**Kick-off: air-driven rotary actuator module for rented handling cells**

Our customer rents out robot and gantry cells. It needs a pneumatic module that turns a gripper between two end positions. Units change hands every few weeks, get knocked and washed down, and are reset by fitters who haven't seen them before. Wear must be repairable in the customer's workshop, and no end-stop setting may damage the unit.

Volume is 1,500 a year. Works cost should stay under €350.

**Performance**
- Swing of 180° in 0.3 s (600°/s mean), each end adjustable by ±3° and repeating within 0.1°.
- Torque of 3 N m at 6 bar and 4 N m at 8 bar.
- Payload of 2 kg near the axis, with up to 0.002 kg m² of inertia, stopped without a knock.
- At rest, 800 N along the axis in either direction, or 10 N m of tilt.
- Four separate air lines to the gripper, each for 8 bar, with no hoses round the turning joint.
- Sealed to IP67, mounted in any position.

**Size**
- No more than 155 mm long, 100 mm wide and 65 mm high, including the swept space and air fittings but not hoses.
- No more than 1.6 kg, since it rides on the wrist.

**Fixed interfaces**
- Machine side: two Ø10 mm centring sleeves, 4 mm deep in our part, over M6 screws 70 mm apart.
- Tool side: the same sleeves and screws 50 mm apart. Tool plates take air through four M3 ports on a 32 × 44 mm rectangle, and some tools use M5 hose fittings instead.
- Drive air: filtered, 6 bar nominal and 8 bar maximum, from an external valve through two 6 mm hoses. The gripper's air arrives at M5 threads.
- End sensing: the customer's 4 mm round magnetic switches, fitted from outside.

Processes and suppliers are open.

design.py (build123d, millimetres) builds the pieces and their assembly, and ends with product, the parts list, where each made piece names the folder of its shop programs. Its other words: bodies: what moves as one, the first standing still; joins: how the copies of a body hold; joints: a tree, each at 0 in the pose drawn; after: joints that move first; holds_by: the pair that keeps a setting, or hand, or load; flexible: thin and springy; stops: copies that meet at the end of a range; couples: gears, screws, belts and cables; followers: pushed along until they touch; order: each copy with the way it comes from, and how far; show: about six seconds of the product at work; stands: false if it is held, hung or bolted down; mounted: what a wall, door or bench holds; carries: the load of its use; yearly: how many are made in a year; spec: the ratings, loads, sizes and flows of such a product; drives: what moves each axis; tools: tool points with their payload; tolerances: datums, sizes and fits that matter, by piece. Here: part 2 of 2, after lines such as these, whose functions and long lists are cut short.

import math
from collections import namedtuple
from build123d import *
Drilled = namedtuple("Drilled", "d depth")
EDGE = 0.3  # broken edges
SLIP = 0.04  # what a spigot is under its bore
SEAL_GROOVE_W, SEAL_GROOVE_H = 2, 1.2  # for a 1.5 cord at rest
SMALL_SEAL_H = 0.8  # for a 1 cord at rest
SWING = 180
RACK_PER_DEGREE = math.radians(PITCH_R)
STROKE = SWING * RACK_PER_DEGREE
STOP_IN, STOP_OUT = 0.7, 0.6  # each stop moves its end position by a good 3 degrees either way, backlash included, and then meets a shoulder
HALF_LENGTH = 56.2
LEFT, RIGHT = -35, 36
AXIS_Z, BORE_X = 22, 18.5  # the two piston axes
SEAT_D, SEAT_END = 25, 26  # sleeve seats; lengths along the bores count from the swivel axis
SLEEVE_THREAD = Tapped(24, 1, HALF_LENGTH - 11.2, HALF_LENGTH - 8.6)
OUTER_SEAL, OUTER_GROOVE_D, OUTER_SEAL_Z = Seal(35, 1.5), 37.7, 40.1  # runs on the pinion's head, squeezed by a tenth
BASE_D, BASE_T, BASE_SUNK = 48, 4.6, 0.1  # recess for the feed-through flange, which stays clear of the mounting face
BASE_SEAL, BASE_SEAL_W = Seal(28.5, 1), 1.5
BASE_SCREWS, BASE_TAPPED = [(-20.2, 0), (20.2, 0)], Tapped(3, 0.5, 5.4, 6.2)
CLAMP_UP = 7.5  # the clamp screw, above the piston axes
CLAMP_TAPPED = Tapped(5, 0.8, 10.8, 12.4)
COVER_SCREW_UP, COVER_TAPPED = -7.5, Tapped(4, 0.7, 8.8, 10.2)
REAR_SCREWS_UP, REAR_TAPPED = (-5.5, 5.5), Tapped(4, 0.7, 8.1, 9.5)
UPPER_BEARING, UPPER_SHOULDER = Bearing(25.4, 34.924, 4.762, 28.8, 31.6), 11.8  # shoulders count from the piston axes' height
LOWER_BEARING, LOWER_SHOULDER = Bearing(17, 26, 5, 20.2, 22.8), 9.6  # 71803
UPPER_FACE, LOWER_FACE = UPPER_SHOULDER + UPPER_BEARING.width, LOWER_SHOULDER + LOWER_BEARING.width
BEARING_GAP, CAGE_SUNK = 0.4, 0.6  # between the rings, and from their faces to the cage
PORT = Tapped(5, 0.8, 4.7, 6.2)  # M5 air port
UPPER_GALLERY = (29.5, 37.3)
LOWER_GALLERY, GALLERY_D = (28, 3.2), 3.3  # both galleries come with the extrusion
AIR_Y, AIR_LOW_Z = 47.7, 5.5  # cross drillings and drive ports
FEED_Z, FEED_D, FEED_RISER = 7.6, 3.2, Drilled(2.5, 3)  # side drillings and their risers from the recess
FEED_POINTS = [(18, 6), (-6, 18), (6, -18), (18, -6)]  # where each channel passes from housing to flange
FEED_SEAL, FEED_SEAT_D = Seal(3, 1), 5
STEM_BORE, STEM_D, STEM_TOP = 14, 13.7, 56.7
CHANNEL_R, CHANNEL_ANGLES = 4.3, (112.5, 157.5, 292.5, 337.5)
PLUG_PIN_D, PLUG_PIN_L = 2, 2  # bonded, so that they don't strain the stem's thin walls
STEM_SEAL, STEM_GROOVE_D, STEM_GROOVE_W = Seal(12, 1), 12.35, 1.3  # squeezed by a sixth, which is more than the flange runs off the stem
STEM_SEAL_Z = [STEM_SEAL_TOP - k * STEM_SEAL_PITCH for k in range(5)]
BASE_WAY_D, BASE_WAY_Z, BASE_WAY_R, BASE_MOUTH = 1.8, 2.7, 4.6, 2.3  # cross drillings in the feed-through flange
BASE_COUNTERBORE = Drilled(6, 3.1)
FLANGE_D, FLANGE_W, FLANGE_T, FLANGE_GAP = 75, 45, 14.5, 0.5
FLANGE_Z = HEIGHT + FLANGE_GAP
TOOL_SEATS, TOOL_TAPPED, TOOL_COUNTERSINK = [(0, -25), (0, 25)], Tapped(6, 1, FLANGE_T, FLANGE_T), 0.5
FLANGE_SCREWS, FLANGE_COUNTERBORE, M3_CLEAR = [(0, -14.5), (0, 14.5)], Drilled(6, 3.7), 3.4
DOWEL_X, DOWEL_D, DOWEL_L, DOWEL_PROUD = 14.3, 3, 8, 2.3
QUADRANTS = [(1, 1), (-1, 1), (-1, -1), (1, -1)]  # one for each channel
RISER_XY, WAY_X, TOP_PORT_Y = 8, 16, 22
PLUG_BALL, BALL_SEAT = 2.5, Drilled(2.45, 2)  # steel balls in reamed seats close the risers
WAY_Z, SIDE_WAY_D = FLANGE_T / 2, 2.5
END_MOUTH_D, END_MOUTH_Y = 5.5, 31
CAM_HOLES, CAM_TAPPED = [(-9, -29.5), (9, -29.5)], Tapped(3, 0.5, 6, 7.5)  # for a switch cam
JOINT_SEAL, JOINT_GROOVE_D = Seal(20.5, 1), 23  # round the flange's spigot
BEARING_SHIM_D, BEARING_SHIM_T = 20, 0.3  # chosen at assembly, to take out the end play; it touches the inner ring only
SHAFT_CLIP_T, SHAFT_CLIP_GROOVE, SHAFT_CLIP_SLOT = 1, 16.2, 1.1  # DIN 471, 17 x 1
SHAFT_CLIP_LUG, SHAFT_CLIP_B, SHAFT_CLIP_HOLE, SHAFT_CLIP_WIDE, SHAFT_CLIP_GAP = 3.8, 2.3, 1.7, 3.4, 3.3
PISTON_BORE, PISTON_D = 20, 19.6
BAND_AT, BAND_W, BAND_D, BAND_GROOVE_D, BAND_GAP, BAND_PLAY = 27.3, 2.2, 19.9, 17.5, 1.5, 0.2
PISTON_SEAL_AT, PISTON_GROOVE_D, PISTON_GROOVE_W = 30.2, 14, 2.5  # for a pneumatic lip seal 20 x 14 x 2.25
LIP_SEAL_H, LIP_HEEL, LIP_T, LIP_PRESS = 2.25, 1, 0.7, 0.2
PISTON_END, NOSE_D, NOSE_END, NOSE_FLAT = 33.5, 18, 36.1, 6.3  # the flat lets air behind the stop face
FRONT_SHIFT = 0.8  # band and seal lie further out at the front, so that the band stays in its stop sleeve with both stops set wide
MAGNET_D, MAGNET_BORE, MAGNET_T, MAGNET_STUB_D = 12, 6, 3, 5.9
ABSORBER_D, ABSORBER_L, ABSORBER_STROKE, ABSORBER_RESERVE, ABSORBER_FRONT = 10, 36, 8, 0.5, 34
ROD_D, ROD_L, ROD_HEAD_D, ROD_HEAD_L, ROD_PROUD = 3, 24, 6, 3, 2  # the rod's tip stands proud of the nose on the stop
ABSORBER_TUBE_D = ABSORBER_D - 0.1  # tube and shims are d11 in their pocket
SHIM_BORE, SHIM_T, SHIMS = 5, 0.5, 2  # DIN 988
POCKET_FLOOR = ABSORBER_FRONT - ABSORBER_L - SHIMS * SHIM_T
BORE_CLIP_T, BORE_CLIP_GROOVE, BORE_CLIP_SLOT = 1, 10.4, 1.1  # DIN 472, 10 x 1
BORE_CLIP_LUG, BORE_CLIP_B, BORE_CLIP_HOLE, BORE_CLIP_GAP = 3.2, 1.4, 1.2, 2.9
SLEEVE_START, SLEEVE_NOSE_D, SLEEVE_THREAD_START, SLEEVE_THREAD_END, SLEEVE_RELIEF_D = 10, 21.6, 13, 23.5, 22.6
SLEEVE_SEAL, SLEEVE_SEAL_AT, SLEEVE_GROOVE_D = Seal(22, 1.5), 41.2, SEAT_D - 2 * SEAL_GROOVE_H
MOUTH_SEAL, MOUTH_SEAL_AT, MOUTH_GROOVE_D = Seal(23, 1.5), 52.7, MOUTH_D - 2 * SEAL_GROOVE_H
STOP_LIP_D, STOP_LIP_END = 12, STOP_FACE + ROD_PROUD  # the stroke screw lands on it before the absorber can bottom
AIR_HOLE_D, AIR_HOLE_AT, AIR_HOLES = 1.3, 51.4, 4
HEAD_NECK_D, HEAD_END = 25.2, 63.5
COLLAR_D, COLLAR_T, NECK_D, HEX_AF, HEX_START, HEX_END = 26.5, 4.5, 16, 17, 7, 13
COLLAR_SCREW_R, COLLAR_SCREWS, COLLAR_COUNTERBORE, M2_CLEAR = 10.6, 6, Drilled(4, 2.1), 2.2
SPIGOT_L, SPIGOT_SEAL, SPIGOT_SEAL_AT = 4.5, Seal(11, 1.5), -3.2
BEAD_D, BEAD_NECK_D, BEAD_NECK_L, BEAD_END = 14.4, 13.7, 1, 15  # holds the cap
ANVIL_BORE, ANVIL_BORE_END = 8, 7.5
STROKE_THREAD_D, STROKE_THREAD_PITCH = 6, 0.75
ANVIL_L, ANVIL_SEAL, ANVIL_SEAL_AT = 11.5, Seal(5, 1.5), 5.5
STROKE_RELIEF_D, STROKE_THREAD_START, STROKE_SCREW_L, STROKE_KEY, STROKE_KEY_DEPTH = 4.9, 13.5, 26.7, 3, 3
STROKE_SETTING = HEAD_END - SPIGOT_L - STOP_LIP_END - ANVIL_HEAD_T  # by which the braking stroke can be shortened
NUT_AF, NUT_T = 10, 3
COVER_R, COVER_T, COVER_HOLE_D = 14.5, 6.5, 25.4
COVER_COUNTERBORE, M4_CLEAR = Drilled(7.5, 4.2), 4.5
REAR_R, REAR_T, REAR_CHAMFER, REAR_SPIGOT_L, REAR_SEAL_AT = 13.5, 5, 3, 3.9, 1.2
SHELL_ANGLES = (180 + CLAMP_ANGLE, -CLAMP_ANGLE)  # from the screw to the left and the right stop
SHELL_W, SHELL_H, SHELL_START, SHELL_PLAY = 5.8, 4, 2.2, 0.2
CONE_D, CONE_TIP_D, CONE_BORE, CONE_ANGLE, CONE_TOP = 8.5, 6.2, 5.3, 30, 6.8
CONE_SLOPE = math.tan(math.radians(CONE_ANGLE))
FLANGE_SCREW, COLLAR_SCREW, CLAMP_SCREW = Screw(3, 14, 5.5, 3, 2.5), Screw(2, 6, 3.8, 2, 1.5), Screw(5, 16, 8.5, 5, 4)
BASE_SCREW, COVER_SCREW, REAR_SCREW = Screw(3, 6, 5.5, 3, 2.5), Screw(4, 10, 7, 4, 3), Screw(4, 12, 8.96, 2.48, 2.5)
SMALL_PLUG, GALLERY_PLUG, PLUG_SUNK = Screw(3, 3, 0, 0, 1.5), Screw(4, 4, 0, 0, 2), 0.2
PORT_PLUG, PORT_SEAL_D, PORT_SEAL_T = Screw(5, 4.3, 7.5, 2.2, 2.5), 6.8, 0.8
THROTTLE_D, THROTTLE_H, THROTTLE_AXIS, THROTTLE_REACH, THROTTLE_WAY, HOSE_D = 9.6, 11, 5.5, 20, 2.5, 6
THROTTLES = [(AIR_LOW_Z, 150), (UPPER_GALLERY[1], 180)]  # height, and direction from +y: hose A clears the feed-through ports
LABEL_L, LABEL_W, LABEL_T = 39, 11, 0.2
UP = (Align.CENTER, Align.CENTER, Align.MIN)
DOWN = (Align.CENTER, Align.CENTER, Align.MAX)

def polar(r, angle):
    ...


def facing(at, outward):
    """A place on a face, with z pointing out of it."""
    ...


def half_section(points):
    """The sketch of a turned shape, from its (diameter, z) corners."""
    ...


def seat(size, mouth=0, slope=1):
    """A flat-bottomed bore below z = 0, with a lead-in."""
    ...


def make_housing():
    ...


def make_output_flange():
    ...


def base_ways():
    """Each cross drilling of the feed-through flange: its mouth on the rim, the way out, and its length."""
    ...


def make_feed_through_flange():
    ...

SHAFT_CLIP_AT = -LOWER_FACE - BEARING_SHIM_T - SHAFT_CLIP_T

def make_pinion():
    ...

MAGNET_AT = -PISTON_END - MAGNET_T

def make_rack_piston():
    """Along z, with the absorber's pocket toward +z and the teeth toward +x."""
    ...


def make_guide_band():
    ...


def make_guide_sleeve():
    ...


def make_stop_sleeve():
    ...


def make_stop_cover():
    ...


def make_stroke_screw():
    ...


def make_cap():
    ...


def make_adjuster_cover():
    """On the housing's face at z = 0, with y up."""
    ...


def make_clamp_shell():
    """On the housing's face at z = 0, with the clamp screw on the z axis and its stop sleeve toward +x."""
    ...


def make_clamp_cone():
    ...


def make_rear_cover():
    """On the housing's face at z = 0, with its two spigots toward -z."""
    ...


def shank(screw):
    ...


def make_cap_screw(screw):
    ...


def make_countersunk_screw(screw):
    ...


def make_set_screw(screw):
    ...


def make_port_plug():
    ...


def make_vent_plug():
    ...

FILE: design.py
def make_throttle():
    """Swivel elbow with a needle valve; the hose goes in from +x."""
    with BuildPart() as throttle:
        revolve(half_section(shank(PORT_PLUG) + [(PORT_PLUG.d, 0), (THROTTLE_D, 0), (THROTTLE_D, THROTTLE_H), (0, THROTTLE_H)]), Axis.Z)
        with BuildSketch(Plane.XY.offset(THROTTLE_H)):
            RegularPolygon(4, 6, major_radius=False)
        extrude(amount=2)
        with Locations((0, 0, THROTTLE_H)):
            Cylinder(2, 3.5, align=UP)
        with Locations((0, 0, THROTTLE_H + 3.5)):
            Box(4, 0.8, 1, align=DOWN, mode=Mode.SUBTRACT)
        with Locations(facing((THROTTLE_REACH, 0, THROTTLE_AXIS), (1, 0, 0))):
            Cylinder(THROTTLE_D / 2 - 1, THROTTLE_REACH, align=DOWN)
            Cylinder(THROTTLE_D / 2 + 0.4, THROTTLE_REACH - THROTTLE_D / 2 - 1, align=DOWN)
            Cylinder(THROTTLE_D / 2 - 0.4, 2, align=UP)
            Hole(HOSE_D / 2, 12)
            Cylinder(THROTTLE_WAY / 2, THROTTLE_REACH + 1, align=DOWN, mode=Mode.SUBTRACT)
        with Locations((0, 0, THROTTLE_AXIS + THROTTLE_WAY)):
            Cylinder(THROTTLE_WAY / 2 + 0.1, 2 * THROTTLE_H, align=DOWN, mode=Mode.SUBTRACT)
    return throttle.part


def make_lock_nut():
    with BuildPart() as nut:
        with BuildSketch():
            RegularPolygon(NUT_AF / 2, 6, major_radius=False)
        extrude(amount=NUT_T)
        revolve(half_section([(STROKE_THREAD_D, 0), (NUT_AF, 0), (NUT_AF + 2, 0.8), (NUT_AF + 2, NUT_T - 0.8), (NUT_AF, NUT_T), (STROKE_THREAD_D, NUT_T)]), Axis.Z, mode=Mode.INTERSECT)
    return nut.part


def make_ring(bore, d, length, edge=0, broken=()):
    """Bearing rings, shims, sealing rings and magnets; the edges at the broken diameters are chamfered."""
    with BuildPart() as ring:
        Cylinder(d / 2, length, align=UP)
        Hole(bore / 2, length)
        if edge:
            chamfer([e for e in ring.edges().filter_by(GeomType.CIRCLE) if any(abs(2 * e.radius - size) < 0.01 for size in broken)], edge)
    return ring.part


def make_pin(d, length):
    with BuildPart() as pin:
        Cylinder(d / 2, length, align=UP)
        chamfer(pin.edges().filter_by(GeomType.CIRCLE), 0.1 * d)
    return pin.part


def make_inner_ring(bearing):
    return make_ring(bearing.bore, bearing.inner_d, bearing.width, EDGE, [bearing.bore])


def make_outer_ring(bearing):
    with BuildPart() as ring:
        add(make_ring(bearing.inner_d + BEARING_GAP, bearing.d, bearing.width, EDGE, [bearing.d]))
        for z, outward in ((0, -1), (bearing.width, 1)):
            with Locations(facing((0, 0, z), (0, 0, outward))):
                add(seat(Drilled(bearing.outer_bore, CAGE_SUNK)), mode=Mode.SUBTRACT)
    return ring.part


def make_piston_seal():
    """A U-cup on its heel at z = 0; the lips are drawn as they stand free."""
    inner, outer, middle = PISTON_GROOVE_D - 2 * LIP_PRESS, PISTON_BORE + 2 * LIP_PRESS, (PISTON_GROOVE_D + PISTON_BORE) / 2
    with BuildPart() as seal:
        revolve(half_section([(PISTON_GROOVE_D, 0), (PISTON_D, 0), (outer, LIP_SEAL_H - EDGE), (outer - 2 * LIP_T, LIP_SEAL_H), (middle + LIP_T, LIP_HEEL),
                              (middle - LIP_T, LIP_HEEL), (inner + 2 * LIP_T, LIP_SEAL_H), (inner, LIP_SEAL_H - EDGE)]), Axis.Z)
    return seal.part


def make_o_ring(seal):
    with BuildPart() as ring:
        Torus((seal.bore + seal.cord) / 2, seal.cord / 2)
    return ring.part


def make_ball_plug():
    with BuildPart() as ball:
        Sphere(PLUG_BALL / 2)
    return ball.part


def make_shaft_circlip():
    inner, across = SHAFT_CLIP_GROOVE / 2, (SHAFT_CLIP_GAP + SHAFT_CLIP_WIDE) / 2
    with BuildPart() as ring:
        with BuildSketch() as flat:
            with Locations((0, 0.2 * SHAFT_CLIP_B)):
                Circle(inner + 0.8 * SHAFT_CLIP_B)
            with Locations((-across, -0.6 * inner), (across, -0.6 * inner)):
                Rectangle(SHAFT_CLIP_WIDE, inner + SHAFT_CLIP_LUG, align=(Align.CENTER, Align.MAX))
            Circle(inner + SHAFT_CLIP_LUG, mode=Mode.INTERSECT)
            Circle(inner, mode=Mode.SUBTRACT)
            Rectangle(SHAFT_CLIP_GAP, inner + 2 * SHAFT_CLIP_LUG, align=(Align.CENTER, Align.MAX), mode=Mode.SUBTRACT)
            fillet(flat.vertices(), 0.15 * SHAFT_CLIP_B)
            down = math.sqrt((inner + SHAFT_CLIP_LUG - SHAFT_CLIP_HOLE) ** 2 - across**2)
            with Locations((-across, -down), (across, -down)):
                Circle(SHAFT_CLIP_HOLE / 2, mode=Mode.SUBTRACT)
        extrude(amount=SHAFT_CLIP_T)
    return ring.part


def make_bore_circlip():
    outer = BORE_CLIP_GROOVE / 2
    reach, across = outer - BORE_CLIP_LUG + BORE_CLIP_HOLE, BORE_CLIP_GAP / 2 + BORE_CLIP_HOLE
    turn = math.asin(across / reach)
    with BuildPart() as ring:
        with BuildSketch() as flat:
            Circle(outer + BORE_CLIP_B)
            with Locations((0, -0.2 * BORE_CLIP_B)):
                Circle(outer - 0.8 * BORE_CLIP_B, mode=Mode.SUBTRACT)
            with Locations(Location((0, 0, 0), (0, 0, math.degrees(turn)))):
                with Locations((-BORE_CLIP_GAP / 4, -outer)):
                    Rectangle(2 * BORE_CLIP_HOLE + BORE_CLIP_GAP / 2, 2 * BORE_CLIP_LUG)
            mirror(about=Plane.YZ)
            Circle(outer, mode=Mode.INTERSECT)
            Rectangle(BORE_CLIP_GAP, 2 * outer, align=(Align.CENTER, Align.MAX), mode=Mode.SUBTRACT)
            fillet(flat.vertices(), 0.2 * BORE_CLIP_B)
            with Locations(*[(side * across, -reach * math.cos(turn)) for side in (-1, 1)]):
                Circle(BORE_CLIP_HOLE / 2, mode=Mode.SUBTRACT)
        extrude(amount=BORE_CLIP_T)
    return ring.part


ROD_TIP = NOSE_END + ROD_PROUD  # with the piston on its stop
ROD_OUT = ABSORBER_STROKE - ABSORBER_RESERVE


def make_absorber_tube():
    """Its front face is z = 0."""
    floor = ROD_TIP - ABSORBER_FRONT - ROD_L - ABSORBER_RESERVE
    roof = floor + ABSORBER_STROKE + ROD_HEAD_L
    with BuildPart() as tube:
        revolve(half_section([(0, -ABSORBER_L), (ABSORBER_TUBE_D - 2 * EDGE, -ABSORBER_L), (ABSORBER_TUBE_D, EDGE - ABSORBER_L), (ABSORBER_TUBE_D, 0), (ROD_D + SLIP, 0),
                              (ROD_D + SLIP, roof), (ROD_HEAD_D + SLIP, roof), (ROD_HEAD_D + SLIP, floor), (0, floor)]), Axis.Z)
    return tube.part


def make_absorber_rod():
    """Its tip is z = 0."""
    with BuildPart() as rod:
        revolve(half_section([(0, -ROD_L), (ROD_HEAD_D, -ROD_L), (ROD_HEAD_D, ROD_HEAD_L - ROD_L), (ROD_D, ROD_HEAD_L - ROD_L),
                              (ROD_D, -EDGE), (ROD_D - 2 * EDGE, 0), (0, 0)]), Axis.Z)
    return rod.part


def make_label():
    with BuildPart() as label:
        with BuildSketch():
            SlotOverall(LABEL_L, LABEL_W)
        extrude(amount=LABEL_T)
    return label.part


if __name__ == "__main__":
    # Places along the bores, left one first: z points away from the swivel axis, and to the front in a piston
    fronts = [Location((x, 0, AXIS_Z), (90, 0, 0)) for x in (-BORE_X, BORE_X)]
    rears = [Location((x, 0, AXIS_Z), (-90, 0, 0)) for x in (-BORE_X, BORE_X)]
    pistons = [fronts[0] * Pos(Z=STROKE / 2), fronts[1] * Pos(Z=-STROKE / 2) * Rot(Z=180)]
    piston_ends = [place * turn for place in pistons for turn in (Pos(Z=FRONT_SHIFT), Rot(Y=180))]
    heads = [place * Pos(Z=HEAD_END) for place in fronts]
    anvils = [place * Pos(Z=STOP_LIP_END) for place in fronts]
    front_face = Location((0, -HALF_LENGTH, AXIS_Z), (90, 0, 0))
    rear_face = Location((0, HALF_LENGTH, AXIS_Z), (-90, 0, 0))
    drive_ports = [Location(Plane((RIGHT, AIR_Y, z), x_dir=(0, *polar(1, angle)), z_dir=(1, 0, 0))) for z, angle in THROTTLES]
    vent_port = facing((RIGHT, 0, AXIS_Z), (1, 0, 0))
    upper_bearing, lower_bearing = Pos(Z=AXIS_Z + UPPER_SHOULDER), Pos(Z=AXIS_Z - LOWER_FACE)
    clamp = front_face * Pos(Y=CLAMP_UP)
    tool_face, way_z = FLANGE_Z + FLANGE_T, FLANGE_Z + WAY_Z
    plugged_ports = [*[facing((sx * FLANGE_W / 2, sy * RISER_XY, way_z), (sx, 0, 0)) for sx, sy in QUADRANTS],
                     *[facing((UPPER_GALLERY[0], end * HALF_LENGTH, UPPER_GALLERY[1]), (0, end, 0)) for end in (-1, 1)],
                     facing((RIGHT, -AIR_Y, AIR_LOW_Z), (1, 0, 0))]
    ball_sunk, in_groove = PLUG_BALL / 2 + 0.05, SEAL_GROOVE_W / 2

    piston, band, guide_sleeve, stop_sleeve = make_rack_piston(), make_guide_band(), make_guide_sleeve(), make_stop_sleeve()
    stop_cover, stroke_screw, cap, lock_nut = make_stop_cover(), make_stroke_screw(), make_cap(), make_lock_nut()
    absorber_tube, absorber_rod, bore_circlip = make_absorber_tube(), make_absorber_rod(), make_bore_circlip()
    piston_seal, plug_pin, clamp_shell = make_piston_seal(), make_pin(PLUG_PIN_D, PLUG_PIN_L), make_clamp_shell()
    shim, magnet = make_ring(SHIM_BORE, ABSORBER_TUBE_D, SHIM_T), make_ring(MAGNET_BORE, MAGNET_D, MAGNET_T, 0.2, [MAGNET_BORE, MAGNET_D])
    port_plug, port_seal, throttle, ball = make_port_plug(), make_ring(PORT.d, PORT_SEAL_D, PORT_SEAL_T), make_throttle(), make_ball_plug()
    small_plug, gallery_plug, collar_screw = make_set_screw(SMALL_PLUG), make_set_screw(GALLERY_PLUG), make_cap_screw(COLLAR_SCREW)

    assembly = Compound(children=[
        Location() * make_housing(),  # Housing-1
        Location((LEFT, 0, AXIS_Z), (0, -90, 90)) * make_label(),  # Label-1
        Location() * make_feed_through_flange(),  # Feed-through flange-1
        *[Pos(Z=z) * make_o_ring(STEM_SEAL) for z in STEM_SEAL_Z],  # Rotary seal
        Pos(Z=BASE_T + SMALL_SEAL_H / 2) * make_o_ring(BASE_SEAL),  # Base seal-1
        *[Pos(x, y, BASE_T + SMALL_SEAL_H / 2) * make_o_ring(FEED_SEAL) for x, y in FEED_POINTS],  # Channel seal
        *[facing((x, y, BASE_SUNK + BASE_COUNTERBORE.depth), (0, 0, -1)) * make_cap_screw(BASE_SCREW) for x, y in BASE_SCREWS],  # Base screw
        *[Pos(*polar(CHANNEL_R, angle), z) * plug_pin for z in (STEM_TOP - PLUG_PIN_L, BASE_SUNK) for angle in CHANNEL_ANGLES],  # Plug pin
        *[facing(mouth - out * BASE_MOUTH, out) * plug_pin for mouth, out, _ in base_ways()],  # Plug pin
        *[Pos(sx * RISER_XY, sy * RISER_XY, tool_face - ball_sunk) * ball for sx, sy in QUADRANTS],  # Ball plug
        Pos(Z=AXIS_Z) * make_pinion(),  # Pinion-1
        upper_bearing * make_inner_ring(UPPER_BEARING),  # Upper bearing inner ring-1
        upper_bearing * make_outer_ring(UPPER_BEARING),  # Upper bearing outer ring-1
        lower_bearing * make_inner_ring(LOWER_BEARING),  # Bearing inner ring-1
        lower_bearing * make_outer_ring(LOWER_BEARING),  # Bearing outer ring-1
        lower_bearing * Pos(Z=-BEARING_SHIM_T) * make_ring(LOWER_BEARING.bore + 0.1, BEARING_SHIM_D, BEARING_SHIM_T),  # Bearing shim-1
        Pos(Z=AXIS_Z + SHAFT_CLIP_AT) * make_shaft_circlip(),  # Pinion circlip-1
        Pos(DOWEL_X, 0, FLANGE_Z - DOWEL_PROUD) * make_pin(DOWEL_D, DOWEL_L),  # Dowel-1
        Pos(Z=OUTER_SEAL_Z) * make_o_ring(OUTER_SEAL),  # Outer seal-1
        Pos(Z=FLANGE_Z - SMALL_SEAL_H / 2) * make_o_ring(JOINT_SEAL),  # Joint seal-1
        Pos(Z=FLANGE_Z) * make_output_flange(),  # Output flange-1
        *[Pos(x, y, tool_face - FLANGE_COUNTERBORE.depth) * make_cap_screw(FLANGE_SCREW) for x, y in FLANGE_SCREWS],  # Flange screw
        *[place * port_seal for place in plugged_ports + drive_ports + [vent_port]],  # Port seal
        vent_port * Pos(Z=PORT_SEAL_T) * make_vent_plug(),  # Vent plug-1
        *[place * Pos(Z=PORT_SEAL_T) * port_plug for place in plugged_ports],  # Port plug
        *[facing((sx * WAY_X, sy * END_MOUTH_Y, way_z), (0, sy, 0)) * gallery_plug for sx, sy in QUADRANTS],  # Gallery plug
        *[facing((LOWER_GALLERY[0], end * (HALF_LENGTH - PLUG_SUNK), LOWER_GALLERY[1]), (0, end, 0)) * gallery_plug for end in (-1, 1)],  # Gallery plug
        *[Pos(sx * WAY_X, sy * TOP_PORT_Y, tool_face - PLUG_SUNK) * small_plug for sx, sy in QUADRANTS],  # Face plug
        *[Pos(x, y, tool_face - PLUG_SUNK) * small_plug for x, y in CAM_HOLES],  # Face plug
        *[place * piston for place in pistons],  # Rack piston
        *[place * Pos(Z=BAND_AT + BAND_PLAY / 2) * Rot(Z=90) * band for place in piston_ends],  # Guide band
        *[place * Pos(Z=PISTON_SEAL_AT) * piston_seal for place in piston_ends],  # Piston seal
        *[place * Pos(Z=MAGNET_AT) * magnet for place in pistons],  # Magnet
        *[place * Pos(Z=POCKET_FLOOR + k * SHIM_T) * shim for place in pistons for k in range(SHIMS)],  # Absorber shim
        *[place * Pos(Z=ABSORBER_FRONT) * absorber_tube for place in pistons],  # Absorber tube
        *[place * Pos(Z=ROD_TIP + out) * absorber_rod for place, out in zip(pistons, (0, ROD_OUT))],  # Absorber rod
        *[place * Pos(Z=ABSORBER_FRONT) * bore_circlip for place in pistons],  # Absorber circlip
        *[place * guide_sleeve for place in rears],  # Guide sleeve
        *[place * stop_sleeve for place in fronts],  # Stop sleeve
        *[place * Pos(Z=SLEEVE_SEAL_AT + in_groove) * make_o_ring(SLEEVE_SEAL) for place in fronts + rears],  # Sleeve seal
        *[place * Pos(Z=MOUTH_SEAL_AT + in_groove) * make_o_ring(MOUTH_SEAL) for place in fronts],  # Mouth seal
        *[place * Pos(Z=HALF_LENGTH - REAR_SEAL_AT - in_groove) * make_o_ring(MOUTH_SEAL) for place in rears],  # Mouth seal
        rear_face * make_rear_cover(),  # Rear cover-1
        *[rear_face * Pos(0, up, REAR_T) * make_countersunk_screw(REAR_SCREW) for up in REAR_SCREWS_UP],  # Rear screw
        *[clamp * Rot(Z=angle) * clamp_shell for angle in SHELL_ANGLES],  # Clamp shell
        clamp * make_clamp_cone(),  # Clamp cone-1
        front_face * make_adjuster_cover(),  # Adjuster cover-1
        front_face * Pos(0, COVER_SCREW_UP, COVER_T - COVER_COUNTERBORE.depth) * make_cap_screw(COVER_SCREW),  # Cover screw-1
        clamp * Pos(Z=CONE_TOP) * make_cap_screw(CLAMP_SCREW),  # Clamp screw-1
        *[place * stop_cover for place in heads],  # Stop cover
        *[place * Pos(Z=SPIGOT_SEAL_AT + in_groove) * make_o_ring(SPIGOT_SEAL) for place in heads],  # Stop cover seal
        *[place * Pos(Z=COLLAR_T - COLLAR_COUNTERBORE.depth) * spot * collar_screw for place in heads for spot in PolarLocations(COLLAR_SCREW_R, COLLAR_SCREWS)],  # Collar screw
        *[place * stroke_screw for place in anvils],  # Stroke screw
        *[place * Pos(Z=ANVIL_SEAL_AT + in_groove) * make_o_ring(ANVIL_SEAL) for place in anvils],  # Stroke screw seal
        *[place * Pos(Z=BEAD_END) * lock_nut for place in heads],  # Lock nut
        *[place * Pos(Z=HEX_END) * cap for place in heads],  # Cap
        *[place * Pos(Z=PORT_SEAL_T) * throttle for place in drive_ports],  # Throttle
    ])


def copies(name, *numbers):
    return [f"{name}-{n}" for n in numbers]


def put(names, way, travel):
    return {"put": names, "from": list(way), "travel": travel}


def thread(male, d, pitch, start, end):
    return {"male": male, "d": d, "pitch": pitch, "from": list(start), "to": list(end)}


def o_ring(seal):
    return {"bought": f"ORING {seal.bore}x{seal.cord}", "material": "rubber NBR", "finish": "black rubber"}


def standard(norm, screw, finish="blackened steel"):
    return {"bought": f"{norm} M{screw.d}x{screw.length}", "finish": finish}


FRONT, REAR, ABOVE, BELOW, PORT_SIDE, LABEL_SIDE = (0, -1, 0), (0, 1, 0), (0, 0, 1), (0, 0, -1), (1, 0, 0), (-1, 0, 0)
CHAMPAGNE, BLACK_ANODISED = "#b5a88c anodised aluminium", "#18181c anodised aluminium"
ABSORBER = "hydraulic shock absorber 10 x 36, 8 mm stroke, 5 J, with return spring, for use under 8 bar"
UPPER_UNIT = "thin section bearing 25.4 x 34.924 x 4.762, angular, 1.6 kN"
LOWER_UNIT = "angular contact ball bearing 71803, 17 x 26 x 5, 25 degrees, 1.4 kN"
SLEEVE_MALE = [thread(True, SLEEVE_THREAD.d, SLEEVE_THREAD.pitch, (0, 0, SLEEVE_THREAD_START), (0, 0, SLEEVE_THREAD_END))]
PORT_MALE = [thread(True, PORT.d, PORT.pitch, (0, 0, 0), (0, 0, -PORT_PLUG.length))]
SIDES = {1: "left", 2: "right"}
CLAMP_AT, CLAMP_SLACK = [0, -HALF_LENGTH - SHELL_H / 2, AXIS_Z + CLAMP_UP], 360
SHELL_TRAVEL = CLAMP_SLACK / 360 * CLAMP_TAPPED.pitch * CONE_SLOPE
NUT_SLACK, STROKE_TURN = 180, 360 * STROKE_SETTING / STROKE_THREAD_PITCH
STOP_TURN_IN, STOP_TURN_OUT = 360 * STOP_IN / SLEEVE_THREAD.pitch, 360 * STOP_OUT / SLEEVE_THREAD.pitch


def piston_copies(n):
    return [f"Rack piston-{n}", f"Magnet-{n}", f"Absorber tube-{n}", f"Absorber circlip-{n}",
            *[copy for name in ("Guide band", "Piston seal", "Absorber shim") for copy in copies(name, 2 * n - 1, 2 * n)]]


def stop_copies(n):
    return [*[f"{name}-{n}" for name in ("Stop sleeve", "Sleeve seal", "Mouth seal", "Stop cover", "Stop cover seal", "Cap")],
            *copies("Collar screw", *range(6 * n - 5, 6 * n + 1))]


def fitting_steps(fitting, seal, way):
    """A plug, vent or throttle comes with its sealing washer on its thread."""
    return [{"group": f"sealed {fitting}", "steps": [{"put": [fitting]}, put([f"Port seal-{seal}"], [-c for c in way], 6)]}, put([f"@sealed {fitting}"], way, 8)]


def piston_steps(n):
    front, rear = 2 * n - 1, 2 * n
    return [{"group": f"{SIDES[n]} piston", "steps": [
        {"put": [f"Rack piston-{n}"]},
        put([f"Absorber shim-{front}"], FRONT, 45), put([f"Absorber shim-{rear}"], FRONT, 45),
        put([f"Absorber tube-{n}", f"Absorber rod-{n}"], FRONT, 45), put([f"Absorber circlip-{n}"], FRONT, 15),
        put([f"Magnet-{n}"], REAR, 10),
        put([f"Guide band-{front}"], FRONT, 22), put([f"Guide band-{rear}"], REAR, 16),
        put([f"Piston seal-{front}"], FRONT, 18), put([f"Piston seal-{rear}"], REAR, 12)]},
        put([f"@{SIDES[n]} piston"], FRONT, 118)]


def guide_steps(n):
    return [{"group": f"{SIDES[n]} guide", "steps": [{"put": [f"Guide sleeve-{n}"]}, put([f"Sleeve seal-{2 + n}"], REAR, 15)]},
            put([f"@{SIDES[n]} guide"], REAR, 52)]


def stop_steps(n):
    return [{"group": f"{SIDES[n]} stop", "steps": [{"put": [f"Stop sleeve-{n}"]}, put([f"Mouth seal-{n}"], REAR, 49), put([f"Sleeve seal-{n}"], REAR, 35)]},
            put([f"@{SIDES[n]} stop"], FRONT, 55)]


def stop_cover_steps(n):
    return [{"group": f"{SIDES[n]} anvil", "steps": [{"put": [f"Stroke screw-{n}"]}, put([f"Stroke screw seal-{n}"], FRONT, 24)]},
            {"group": f"{SIDES[n]} stop cover", "steps": [
                {"put": [f"Stop cover-{n}"]}, put([f"Stop cover seal-{n}"], REAR, 6), put([f"@{SIDES[n]} anvil"], REAR, 30), put([f"Lock nut-{n}"], FRONT, 8)]},
            put([f"@{SIDES[n]} stop cover"], FRONT, 15), put(copies("Collar screw", *range(6 * n - 5, 6 * n + 1)), FRONT, 25)]


# Supply: filtered air, 6 bar (4.5 to 8), from a 5/2 valve through two 6 mm hoses to the throttles. The unit has no electrics.
product = {
    "name": "Pneumatic rotary actuator module, 180 degrees, with four air feed-throughs",
    "yearly": 1500,
    "pieces": {
        "Housing": {"folder": "housing", "material": "aluminium 6063-T6", "finish": CHAMPAGNE, "threads": [
            thread(False, SLEEVE_THREAD.d, SLEEVE_THREAD.pitch, (x, end * SEAT_END, AXIS_Z), (x, end * (HALF_LENGTH - SLEEVE_THREAD.thread), AXIS_Z))
            for x in (-BORE_X, BORE_X) for end in (-1, 1)]},
        "Output flange": {"folder": "output_flange", "material": "aluminium 7075-T6", "finish": CHAMPAGNE},
        "Feed-through flange": {"folder": "feed_through_flange", "material": "aluminium 7075-T6", "finish": "#8b929c anodised aluminium"},
        "Pinion": {"folder": "pinion", "material": "case-hardening steel 16MnCr5", "finish": "blackened steel"},
        "Rack piston": {"folder": "rack_piston", "material": "case-hardening steel 16MnCr5", "finish": "steel"},
        "Guide band": {"folder": "guide_band", "material": "acetal (POM)", "finish": "white plastic", "flexible": True},
        "Guide sleeve": {"folder": "guide_sleeve", "material": "phosphor bronze", "finish": "bronze", "threads": SLEEVE_MALE},
        "Stop sleeve": {"folder": "stop_sleeve", "material": "case-hardening steel 16MnCr5", "finish": "blackened steel", "threads": SLEEVE_MALE},
        "Stop cover": {"folder": "stop_cover", "material": "free-cutting steel 11SMnPb30", "finish": "blackened steel",
                       "threads": [thread(False, STROKE_THREAD_D, STROKE_THREAD_PITCH, (0, 0, BEAD_END), (0, 0, ANVIL_BORE_END))]},
        "Stroke screw": {"folder": "stroke_screw", "material": "alloy steel 42CrMo4", "finish": "blackened steel",
                         "threads": [thread(True, STROKE_THREAD_D, STROKE_THREAD_PITCH, (0, 0, STROKE_SCREW_L), (0, 0, STROKE_THREAD_START))]},
        "Cap": {"folder": "cap", "material": "TPE", "finish": "black plastic"},
        "Adjuster cover": {"folder": "adjuster_cover", "material": "aluminium 7075-T6", "finish": BLACK_ANODISED},
        "Clamp shell": {"folder": "clamp_shell", "material": "alloy steel 42CrMo4", "finish": "blackened steel"},
        "Clamp cone": {"folder": "clamp_cone", "material": "alloy steel 42CrMo4", "finish": "blackened steel"},
        "Rear cover": {"folder": "rear_cover", "material": "aluminium 7075-T6", "finish": CHAMPAGNE},
        "Upper bearing inner ring": {"bought": UPPER_UNIT, "material": "bearing steel", "finish": "ground steel", "grams": 4.6},
        "Upper bearing outer ring": {"bought": UPPER_UNIT, "material": "bearing steel", "finish": "ground steel", "grams": 6.9},
        "Bearing inner ring": {"bought": LOWER_UNIT, "material": "bearing steel", "finish": "ground steel", "grams": 3},
        "Bearing outer ring": {"bought": LOWER_UNIT, "material": "bearing steel", "finish": "ground steel", "grams": 5},
        "Bearing shim": {"bought": "inner-ring bearing shim 17 x 20 x 0.3, steel", "material": "steel", "finish": "steel", "grams": 0.2},
        "Absorber tube": {"bought": ABSORBER, "material": "steel", "finish": "blackened steel", "grams": 17},
        "Absorber rod": {"bought": ABSORBER, "material": "steel", "finish": "chrome", "grams": 2},
        "Absorber shim": {"bought": "shim ring 5 x 10 x 0.5, steel, DIN 988", "material": "steel", "finish": "steel", "grams": 0.23},
        "Absorber circlip": {"bought": "bore circlip DIN 472 10 x 1, groove 10.4 x 1.1", "material": "spring steel", "finish": "blackened steel", "grams": 0.28, "flexible": True},
        "Pinion circlip": {"bought": "shaft circlip DIN 471 17 x 1, groove 16.2 x 1.1", "material": "spring steel", "finish": "blackened steel", "grams": 0.83, "flexible": True},
        "Magnet": {"bought": "ring magnet 12 x 6 x 3, magnetised along, neodymium", "material": "neodymium magnet", "finish": "nickel", "grams": 1.9},
        "Dowel": {"bought": "hardened dowel pin 3 m6 x 8, steel, ISO 8734", "material": "hardened steel, 60 HRC", "finish": "steel", "grams": 0.44},
        "Ball plug": {"bought": f"BALL {PLUG_BALL}"},
        "Plug pin": {"bought": f"ISO2338 {PLUG_PIN_D}x{PLUG_PIN_L}", "finish": "stainless steel"},
        "Port plug": {"bought": "blanking plug screw M5, hexagon socket 2.5", "material": "brass", "finish": "nickel", "grams": 1.3, "threads": PORT_MALE},
        "Port seal": {"bought": "captive sealing washer M5, 5 x 6.8 x 0.8, polyamide", "material": "PA6", "finish": "black plastic", "grams": 0.02},
        "Vent plug": {"bought": "breather plug M5 with ePTFE membrane, IP67, 8 across flats", "material": "brass", "finish": "nickel", "grams": 2, "threads": PORT_MALE},
        "Throttle": {"bought": "one-way flow control elbow M5, 6 mm tube, meter-out, swivelling, 10 bar", "material": "brass", "finish": "nickel", "grams": 9, "threads": PORT_MALE},
        "Gallery plug": standard("ISO4026", GALLERY_PLUG),
        "Face plug": standard("ISO4026", SMALL_PLUG, "stainless steel"),
        "Flange screw": standard("ISO4762", FLANGE_SCREW, "stainless steel"),
        "Base screw": standard("ISO4762", BASE_SCREW, "stainless steel"),
        "Rear screw": standard("ISO10642", REAR_SCREW, "stainless steel"),
        "Collar screw": standard("ISO4762", COLLAR_SCREW),
        "Cover screw": standard("ISO4762", COVER_SCREW),
        "Clamp screw": standard("ISO4762", CLAMP_SCREW),
        "Lock nut": {"bought": f"ISO4035 M{STROKE_THREAD_D}x{STROKE_THREAD_PITCH}"},
        "Rotary seal": o_ring(STEM_SEAL),
        "Base seal": o_ring(BASE_SEAL),
        "Channel seal": o_ring(FEED_SEAL),
        "Outer seal": o_ring(OUTER_SEAL),
        "Joint seal": o_ring(JOINT_SEAL),
        "Piston seal": {"bought": "pneumatic piston lip seal 20 x 14 x 2.25, NBR", "material": "rubber NBR", "finish": "black rubber", "grams": 0.3},
        "Sleeve seal": o_ring(SLEEVE_SEAL),
        "Mouth seal": o_ring(MOUTH_SEAL),
        "Stop cover seal": o_ring(SPIGOT_SEAL),
        "Stroke screw seal": o_ring(ANVIL_SEAL),
        "Label": {"bought": "self-adhesive polyester label 39 x 11, blank", "material": "PET", "finish": "#4a5068 plastic", "grams": 0.1},
    },
    # The two faces that squeeze the rotary seals, before they are anodised
    "tolerances": {
        "Feed-through flange": {"features": [{"at": [STEM_GROOVE_D / 2, 0, z], "size": "h8"} for z in STEM_SEAL_Z]},
        "Output flange": {"features": [{"at": [STEM_BORE / 2, 0, z - FLANGE_Z], "size": "H7"} for z in STEM_SEAL_Z]},
    },
    "bodies": {
        "frame": ["Housing-1"],
        "output": ["Pinion-1", "Pinion circlip-1", "Bearing shim-1", "Output flange-1", "Upper bearing inner ring-1", "Bearing inner ring-1",
                   "Dowel-1", "Joint seal-1", *copies("Flange screw", 1, 2), *copies("Ball plug", 1, 2, 3, 4), *copies("Port plug", 1, 2, 3, 4),
                   *copies("Port seal", 1, 2, 3, 4), *copies("Gallery plug", 1, 2, 3, 4), *copies("Face plug", 1, 2, 3, 4, 5, 6)],
        **{f"{side} piston": piston_copies(n) for n, side in SIDES.items()},
        **{f"{side} absorber rod": [f"Absorber rod-{n}"] for n, side in SIDES.items()},
        **{f"{side} stop": stop_copies(n) for n, side in SIDES.items()},
        **{f"{side} stroke screw": [f"Stroke screw-{n}", f"Stroke screw seal-{n}"] for n, side in SIDES.items()},
        **{f"{side} lock nut": [f"Lock nut-{n}"] for n, side in SIDES.items()},
        **{f"{side} clamp shell": [f"Clamp shell-{n}"] for n, side in SIDES.items()},
        "clamp screw": ["Clamp screw-1", "Clamp cone-1"],
    },
    "joins": [
        ["Label-1", "Housing-1", "glue"],
        ["Pinion circlip-1", "Pinion-1", "snap"],
        *[[f"Absorber circlip-{n}", f"Rack piston-{n}", "snap"] for n in SIDES],
        ["Upper bearing inner ring-1", "Pinion-1", "press"],
        ["Bearing outer ring-1", "Housing-1", "press"],
        ["Dowel-1", "Output flange-1", "press"],
        *[[plug, "Output flange-1", "press"] for plug in copies("Ball plug", 1, 2, 3, 4)],
        *[[f"Magnet-{n}", f"Rack piston-{n}", "glue"] for n in SIDES],
        # Plug pins, headless plugs and the flange screws are set in anaerobic sealant; guide sleeves and the other fixed screws get medium threadlocker
        *[[plug, "Feed-through flange-1", "glue"] for plug in copies("Plug pin", *range(1, 13))],
        *[[plug, "Output flange-1", "glue"] for plug in copies("Gallery plug", 1, 2, 3, 4) + copies("Face plug", 1, 2, 3, 4, 5, 6)],
        *[[plug, "Housing-1", "glue"] for plug in copies("Gallery plug", 5, 6)],
        *[[band, f"Rack piston-{n}", "snap"] for n in SIDES for band in copies("Guide band", 2 * n - 1, 2 * n)],
        *[[f"Cap-{n}", f"Stop cover-{n}", "snap"] for n in SIDES],
    ],

    "joints": [
        {"name": "swivel", "type": "hinge", "on": "frame", "moves": "output", "at": [0, 0, AXIS_Z], "axis": BELOW, "range": [0, SWING]},
        {"name": "left piston", "type": "slide", "on": "frame", "moves": "left piston", "at": [-BORE_X, 0, AXIS_Z], "axis": REAR, "range": [0, STROKE]},
        {"name": "right piston", "type": "slide", "on": "frame", "moves": "right piston", "at": [BORE_X, 0, AXIS_Z], "axis": FRONT, "range": [0, STROKE]},
        {"name": "left absorber", "type": "slide", "on": "left piston", "moves": "left absorber rod", "at": [-BORE_X, -STROKE / 2 - ABSORBER_FRONT, AXIS_Z],
         "axis": FRONT, "range": [-ABSORBER_RESERVE, ROD_OUT]},
        {"name": "right absorber", "type": "slide", "on": "right piston", "moves": "right absorber rod", "at": [BORE_X, STROKE / 2 - ABSORBER_FRONT, AXIS_Z],
         "axis": FRONT, "range": [-ABSORBER_STROKE, 0]},
        {"name": "clamp screw", "type": "screw", "pitch": CLAMP_TAPPED.pitch, "on": "frame", "moves": "clamp screw", "at": CLAMP_AT, "axis": FRONT,
         "range": [0, CLAMP_SLACK]},
        *[{"name": f"{side} clamp shell", "type": "slide", "on": "frame", "moves": f"{side} clamp shell", "at": CLAMP_AT, "axis": [x, 0, z],
           "range": [0, SHELL_TRAVEL], "after": {"clamp screw": CLAMP_SLACK}, "holds_by": ["Clamp cone-1", f"Clamp shell-{n}"]}
          for (n, side), (x, z) in zip(SIDES.items(), (polar(-1, angle) for angle in SHELL_ANGLES))],
        *[{"name": f"{side} stop", "type": "screw", "pitch": SLEEVE_THREAD.pitch, "on": "frame", "moves": f"{side} stop", "at": [x, -SLEEVE_THREAD_END, AXIS_Z],
           "axis": FRONT, "range": [-STOP_TURN_IN, STOP_TURN_OUT], "after": {"swivel": SWING / 2, "clamp screw": CLAMP_SLACK, f"{side} clamp shell": SHELL_TRAVEL},
           "holds_by": [f"Clamp shell-{n}", f"Stop sleeve-{n}"]}
          for (n, side), x in zip(SIDES.items(), (-BORE_X, BORE_X))],
        # Each braking stroke is set with a key, and locked by its nut; the cap is pulled off first
        *[joint for (n, side), x in zip(SIDES.items(), (-BORE_X, BORE_X)) for joint in (
            {"name": f"{side} stroke screw", "type": "screw", "pitch": STROKE_THREAD_PITCH, "on": f"{side} stop", "moves": f"{side} stroke screw",
             "at": [x, -HEAD_END - BEAD_END, AXIS_Z], "axis": FRONT, "range": [0, STROKE_TURN], "after": {f"{side} lock nut": NUT_SLACK},
             "holds_by": [f"Lock nut-{n}", f"Stop cover-{n}"]},
            {"name": f"{side} lock nut", "type": "screw", "pitch": STROKE_THREAD_PITCH, "on": f"{side} stroke screw", "moves": f"{side} lock nut",
             "at": [x, -HEAD_END - BEAD_END, AXIS_Z], "axis": FRONT, "range": [0, NUT_SLACK]})],
    ],
    "couples": [{"follows": f"{side} piston", "drive": "swivel", "ratio": RACK_PER_DEGREE, "between": [f"Rack piston-{n}", "Pinion-1"]} for n, side in SIDES.items()],
    "followers": [{"joint": f"{side} absorber", "between": [f"Absorber rod-{n}", f"Stroke screw-{n}"], "toward": 1} for n, side in SIDES.items()],
    "stops": [{"joint": "swivel", "at": 0, "between": ["Rack piston-1", "Stop sleeve-1"]},
              {"joint": "swivel", "at": SWING, "between": ["Rack piston-2", "Stop sleeve-2"]},
              *[stop for n, side in SIDES.items() for stop in (
                  {"joint": f"{side} clamp shell", "at": 0, "between": [f"Clamp shell-{n}", f"Stop sleeve-{n}"]},
                  {"joint": f"{side} clamp shell", "at": SHELL_TRAVEL, "between": [f"Clamp shell-{n}", "Clamp cone-1"]},
                  {"joint": f"{side} stop", "at": -STOP_TURN_IN, "between": [f"Stop sleeve-{n}", "Housing-1"]},
                  {"joint": f"{side} stop", "at": STOP_TURN_OUT, "between": [f"Stop sleeve-{n}", "Adjuster cover-1"]},
                  {"joint": f"{side} stroke screw", "at": 0, "between": [f"Stroke screw-{n}", f"Stop sleeve-{n}"]},
                  {"joint": f"{side} stroke screw", "at": STROKE_TURN, "between": [f"Stroke screw-{n}", f"Stop cover-{n}"]})]],
    # Two 20 mm pistons on an 11 mm pitch radius give 4.15 N m at 6 bar. Lip seals take 0.17, rotary seals 0.25, the outer seal 0.21, bands 0.15
    # and the mesh 0.09, with the turning O-rings PTFE-coated and all in pneumatic grease: about 3.3 N m are left, over 4 N m at 8 bar; 0.3 s a swing
    "drives": [{"joint": "swivel", "by": ["Guide sleeve-1", "Rack piston-1"], "rated": 3, "peak": 4, "speed": 600, "brake": False}],
    "tools": [{"on": "Output flange-1", "at": [0, 0, FLANGE_Z + FLANGE_T], "payload_kg": 2}],
    "order": [
        {"put": ["Housing-1"]},
        put(["Bearing inner ring-1", "Bearing outer ring-1"], BELOW, 15), put(["Outer seal-1"], ABOVE, 6),
        put(["Gallery plug-5"], FRONT, 8), put(["Gallery plug-6"], REAR, 8),
        *fitting_steps("Port plug-5", 5, FRONT), *fitting_steps("Port plug-6", 6, REAR), *fitting_steps("Port plug-7", 7, PORT_SIDE),
        *guide_steps(1), *guide_steps(2), *piston_steps(1), *piston_steps(2),
        *stop_steps(1), *stop_steps(2),
        # A gauge in the two open rear ends holds the pistons by their tangs, racks inward and one stroke apart; the pinion slides in with its slot to the port side
        {"group": "pinion", "steps": [{"put": ["Pinion-1"]}, put(["Upper bearing inner ring-1", "Upper bearing outer ring-1"], BELOW, 36)]},
        put(["@pinion"], ABOVE, 42), put(["Bearing shim-1"], BELOW, 10), put(["Pinion circlip-1"], BELOW, 10),
        put(["Base seal-1", *copies("Channel seal", 1, 2, 3, 4)], BELOW, 10),
        {"group": "feed-through", "steps": [
            {"put": ["Feed-through flange-1"]}, put(copies("Plug pin", 1, 2, 3, 4), ABOVE, 6), put(copies("Plug pin", 5, 6, 7, 8), BELOW, 6),
            *[put([f"Plug pin-{k}"], out, 6) for k, (_, out, _) in enumerate(base_ways(), 9)],
            *[put([seal], ABOVE, 20) for seal in copies("Rotary seal", 5, 4, 3, 2, 1)]]},
        put(["@feed-through"], BELOW, 62), put(copies("Base screw", 1, 2), BELOW, 14),
        {"group": "rear cover", "steps": [{"put": ["Rear cover-1"]}, put(copies("Mouth seal", 3, 4), FRONT, 6)]},
        put(["@rear cover"], REAR, 8), put(copies("Rear screw", 1, 2), REAR, 16),
        {"group": "adjuster cover", "steps": [{"put": ["Adjuster cover-1"]}, put(copies("Clamp shell", 1, 2), REAR, 6)]},
        put(["@adjuster cover"], FRONT, 12), put(["Cover screw-1"], FRONT, 18), put(["Clamp cone-1"], FRONT, 8), put(["Clamp screw-1"], FRONT, 18),
        *stop_cover_steps(1), *stop_cover_steps(2),
        put(["Joint seal-1"], ABOVE, 20),
        {"group": "output flange", "steps": [
            {"put": ["Output flange-1"]}, put(copies("Ball plug", 1, 2, 3, 4) + copies("Face plug", 1, 2, 3, 4, 5, 6), ABOVE, 6), put(["Dowel-1"], BELOW, 10),
            put(copies("Gallery plug", 1, 2), REAR, 12), put(copies("Gallery plug", 3, 4), FRONT, 12)]},
        put(["@output flange"], ABOVE, 22), put(copies("Flange screw", 1, 2), ABOVE, 22),
        *[step for n, (sx, _) in enumerate(QUADRANTS, 1) for step in fitting_steps(f"Port plug-{n}", n, (sx, 0, 0))],
        *fitting_steps("Throttle-1", 8, PORT_SIDE), *fitting_steps("Throttle-2", 9, PORT_SIDE), *fitting_steps("Vent plug-1", 10, PORT_SIDE),
        put(copies("Cap", 1, 2), FRONT, 10), put(["Label-1"], LABEL_SIDE, 5),
    ],
    "show": [{"move": {"swivel": SWING}, "seconds": 1.5}, {"move": {"swivel": 0}, "seconds": 1.5},
             {"move": {"swivel": SWING}, "seconds": 1.5}, {"move": {"swivel": 0}, "seconds": 1.5}],
    "carries": [{"on": ["Output flange-1"], "newtons": 800}],
    "stands": False,
    "mounted": ["Housing-1"],
    "spec": {
        "grams": 1400,
        "ip": 67,
        "flows": [
            # Ports A and B, each to its two chambers
            *[{"of": "air", "bar": 8, "in": [RIGHT + PORT_SEAL_T + THROTTLE_AXIS, AIR_Y + polar(THROTTLE_REACH, angle)[0], z + polar(THROTTLE_REACH, angle)[1]],
               "out": [hand * BORE_X, end * AIR_HOLE_AT, AXIS_Z + PISTON_BORE / 2 - 0.5], "bore": 1.2}
              for (z, angle), chambers in zip(THROTTLES, (((-1, -1), (1, 1)), ((1, -1), (-1, 1)))) for hand, end in chambers],
            # The four feed-through channels, from the housing's side to the plugged side ports of the output flange
            *[{"of": "air", "bar": 8, "in": [RIGHT - 1, y, FEED_Z], "out": [sx * WAY_X, sy * RISER_XY, FLANGE_Z + WAY_Z], "bore": 1.2}
              for (_, y), (sx, sy) in zip(FEED_POINTS, QUADRANTS)],
        ],
        # 800 N along the axis, 10 N m of tilt, and the drive at 8 bar
        "loads": [{"on": "Output flange-1", "newtons": 800, "way": ABOVE},
                  {"on": "Output flange-1", "newtons": 400, "way": ABOVE, "at": [*TOOL_SEATS[0], FLANGE_Z + FLANGE_T]},
                  {"joint": "swivel", "newton_metres": 4}],
    },
}
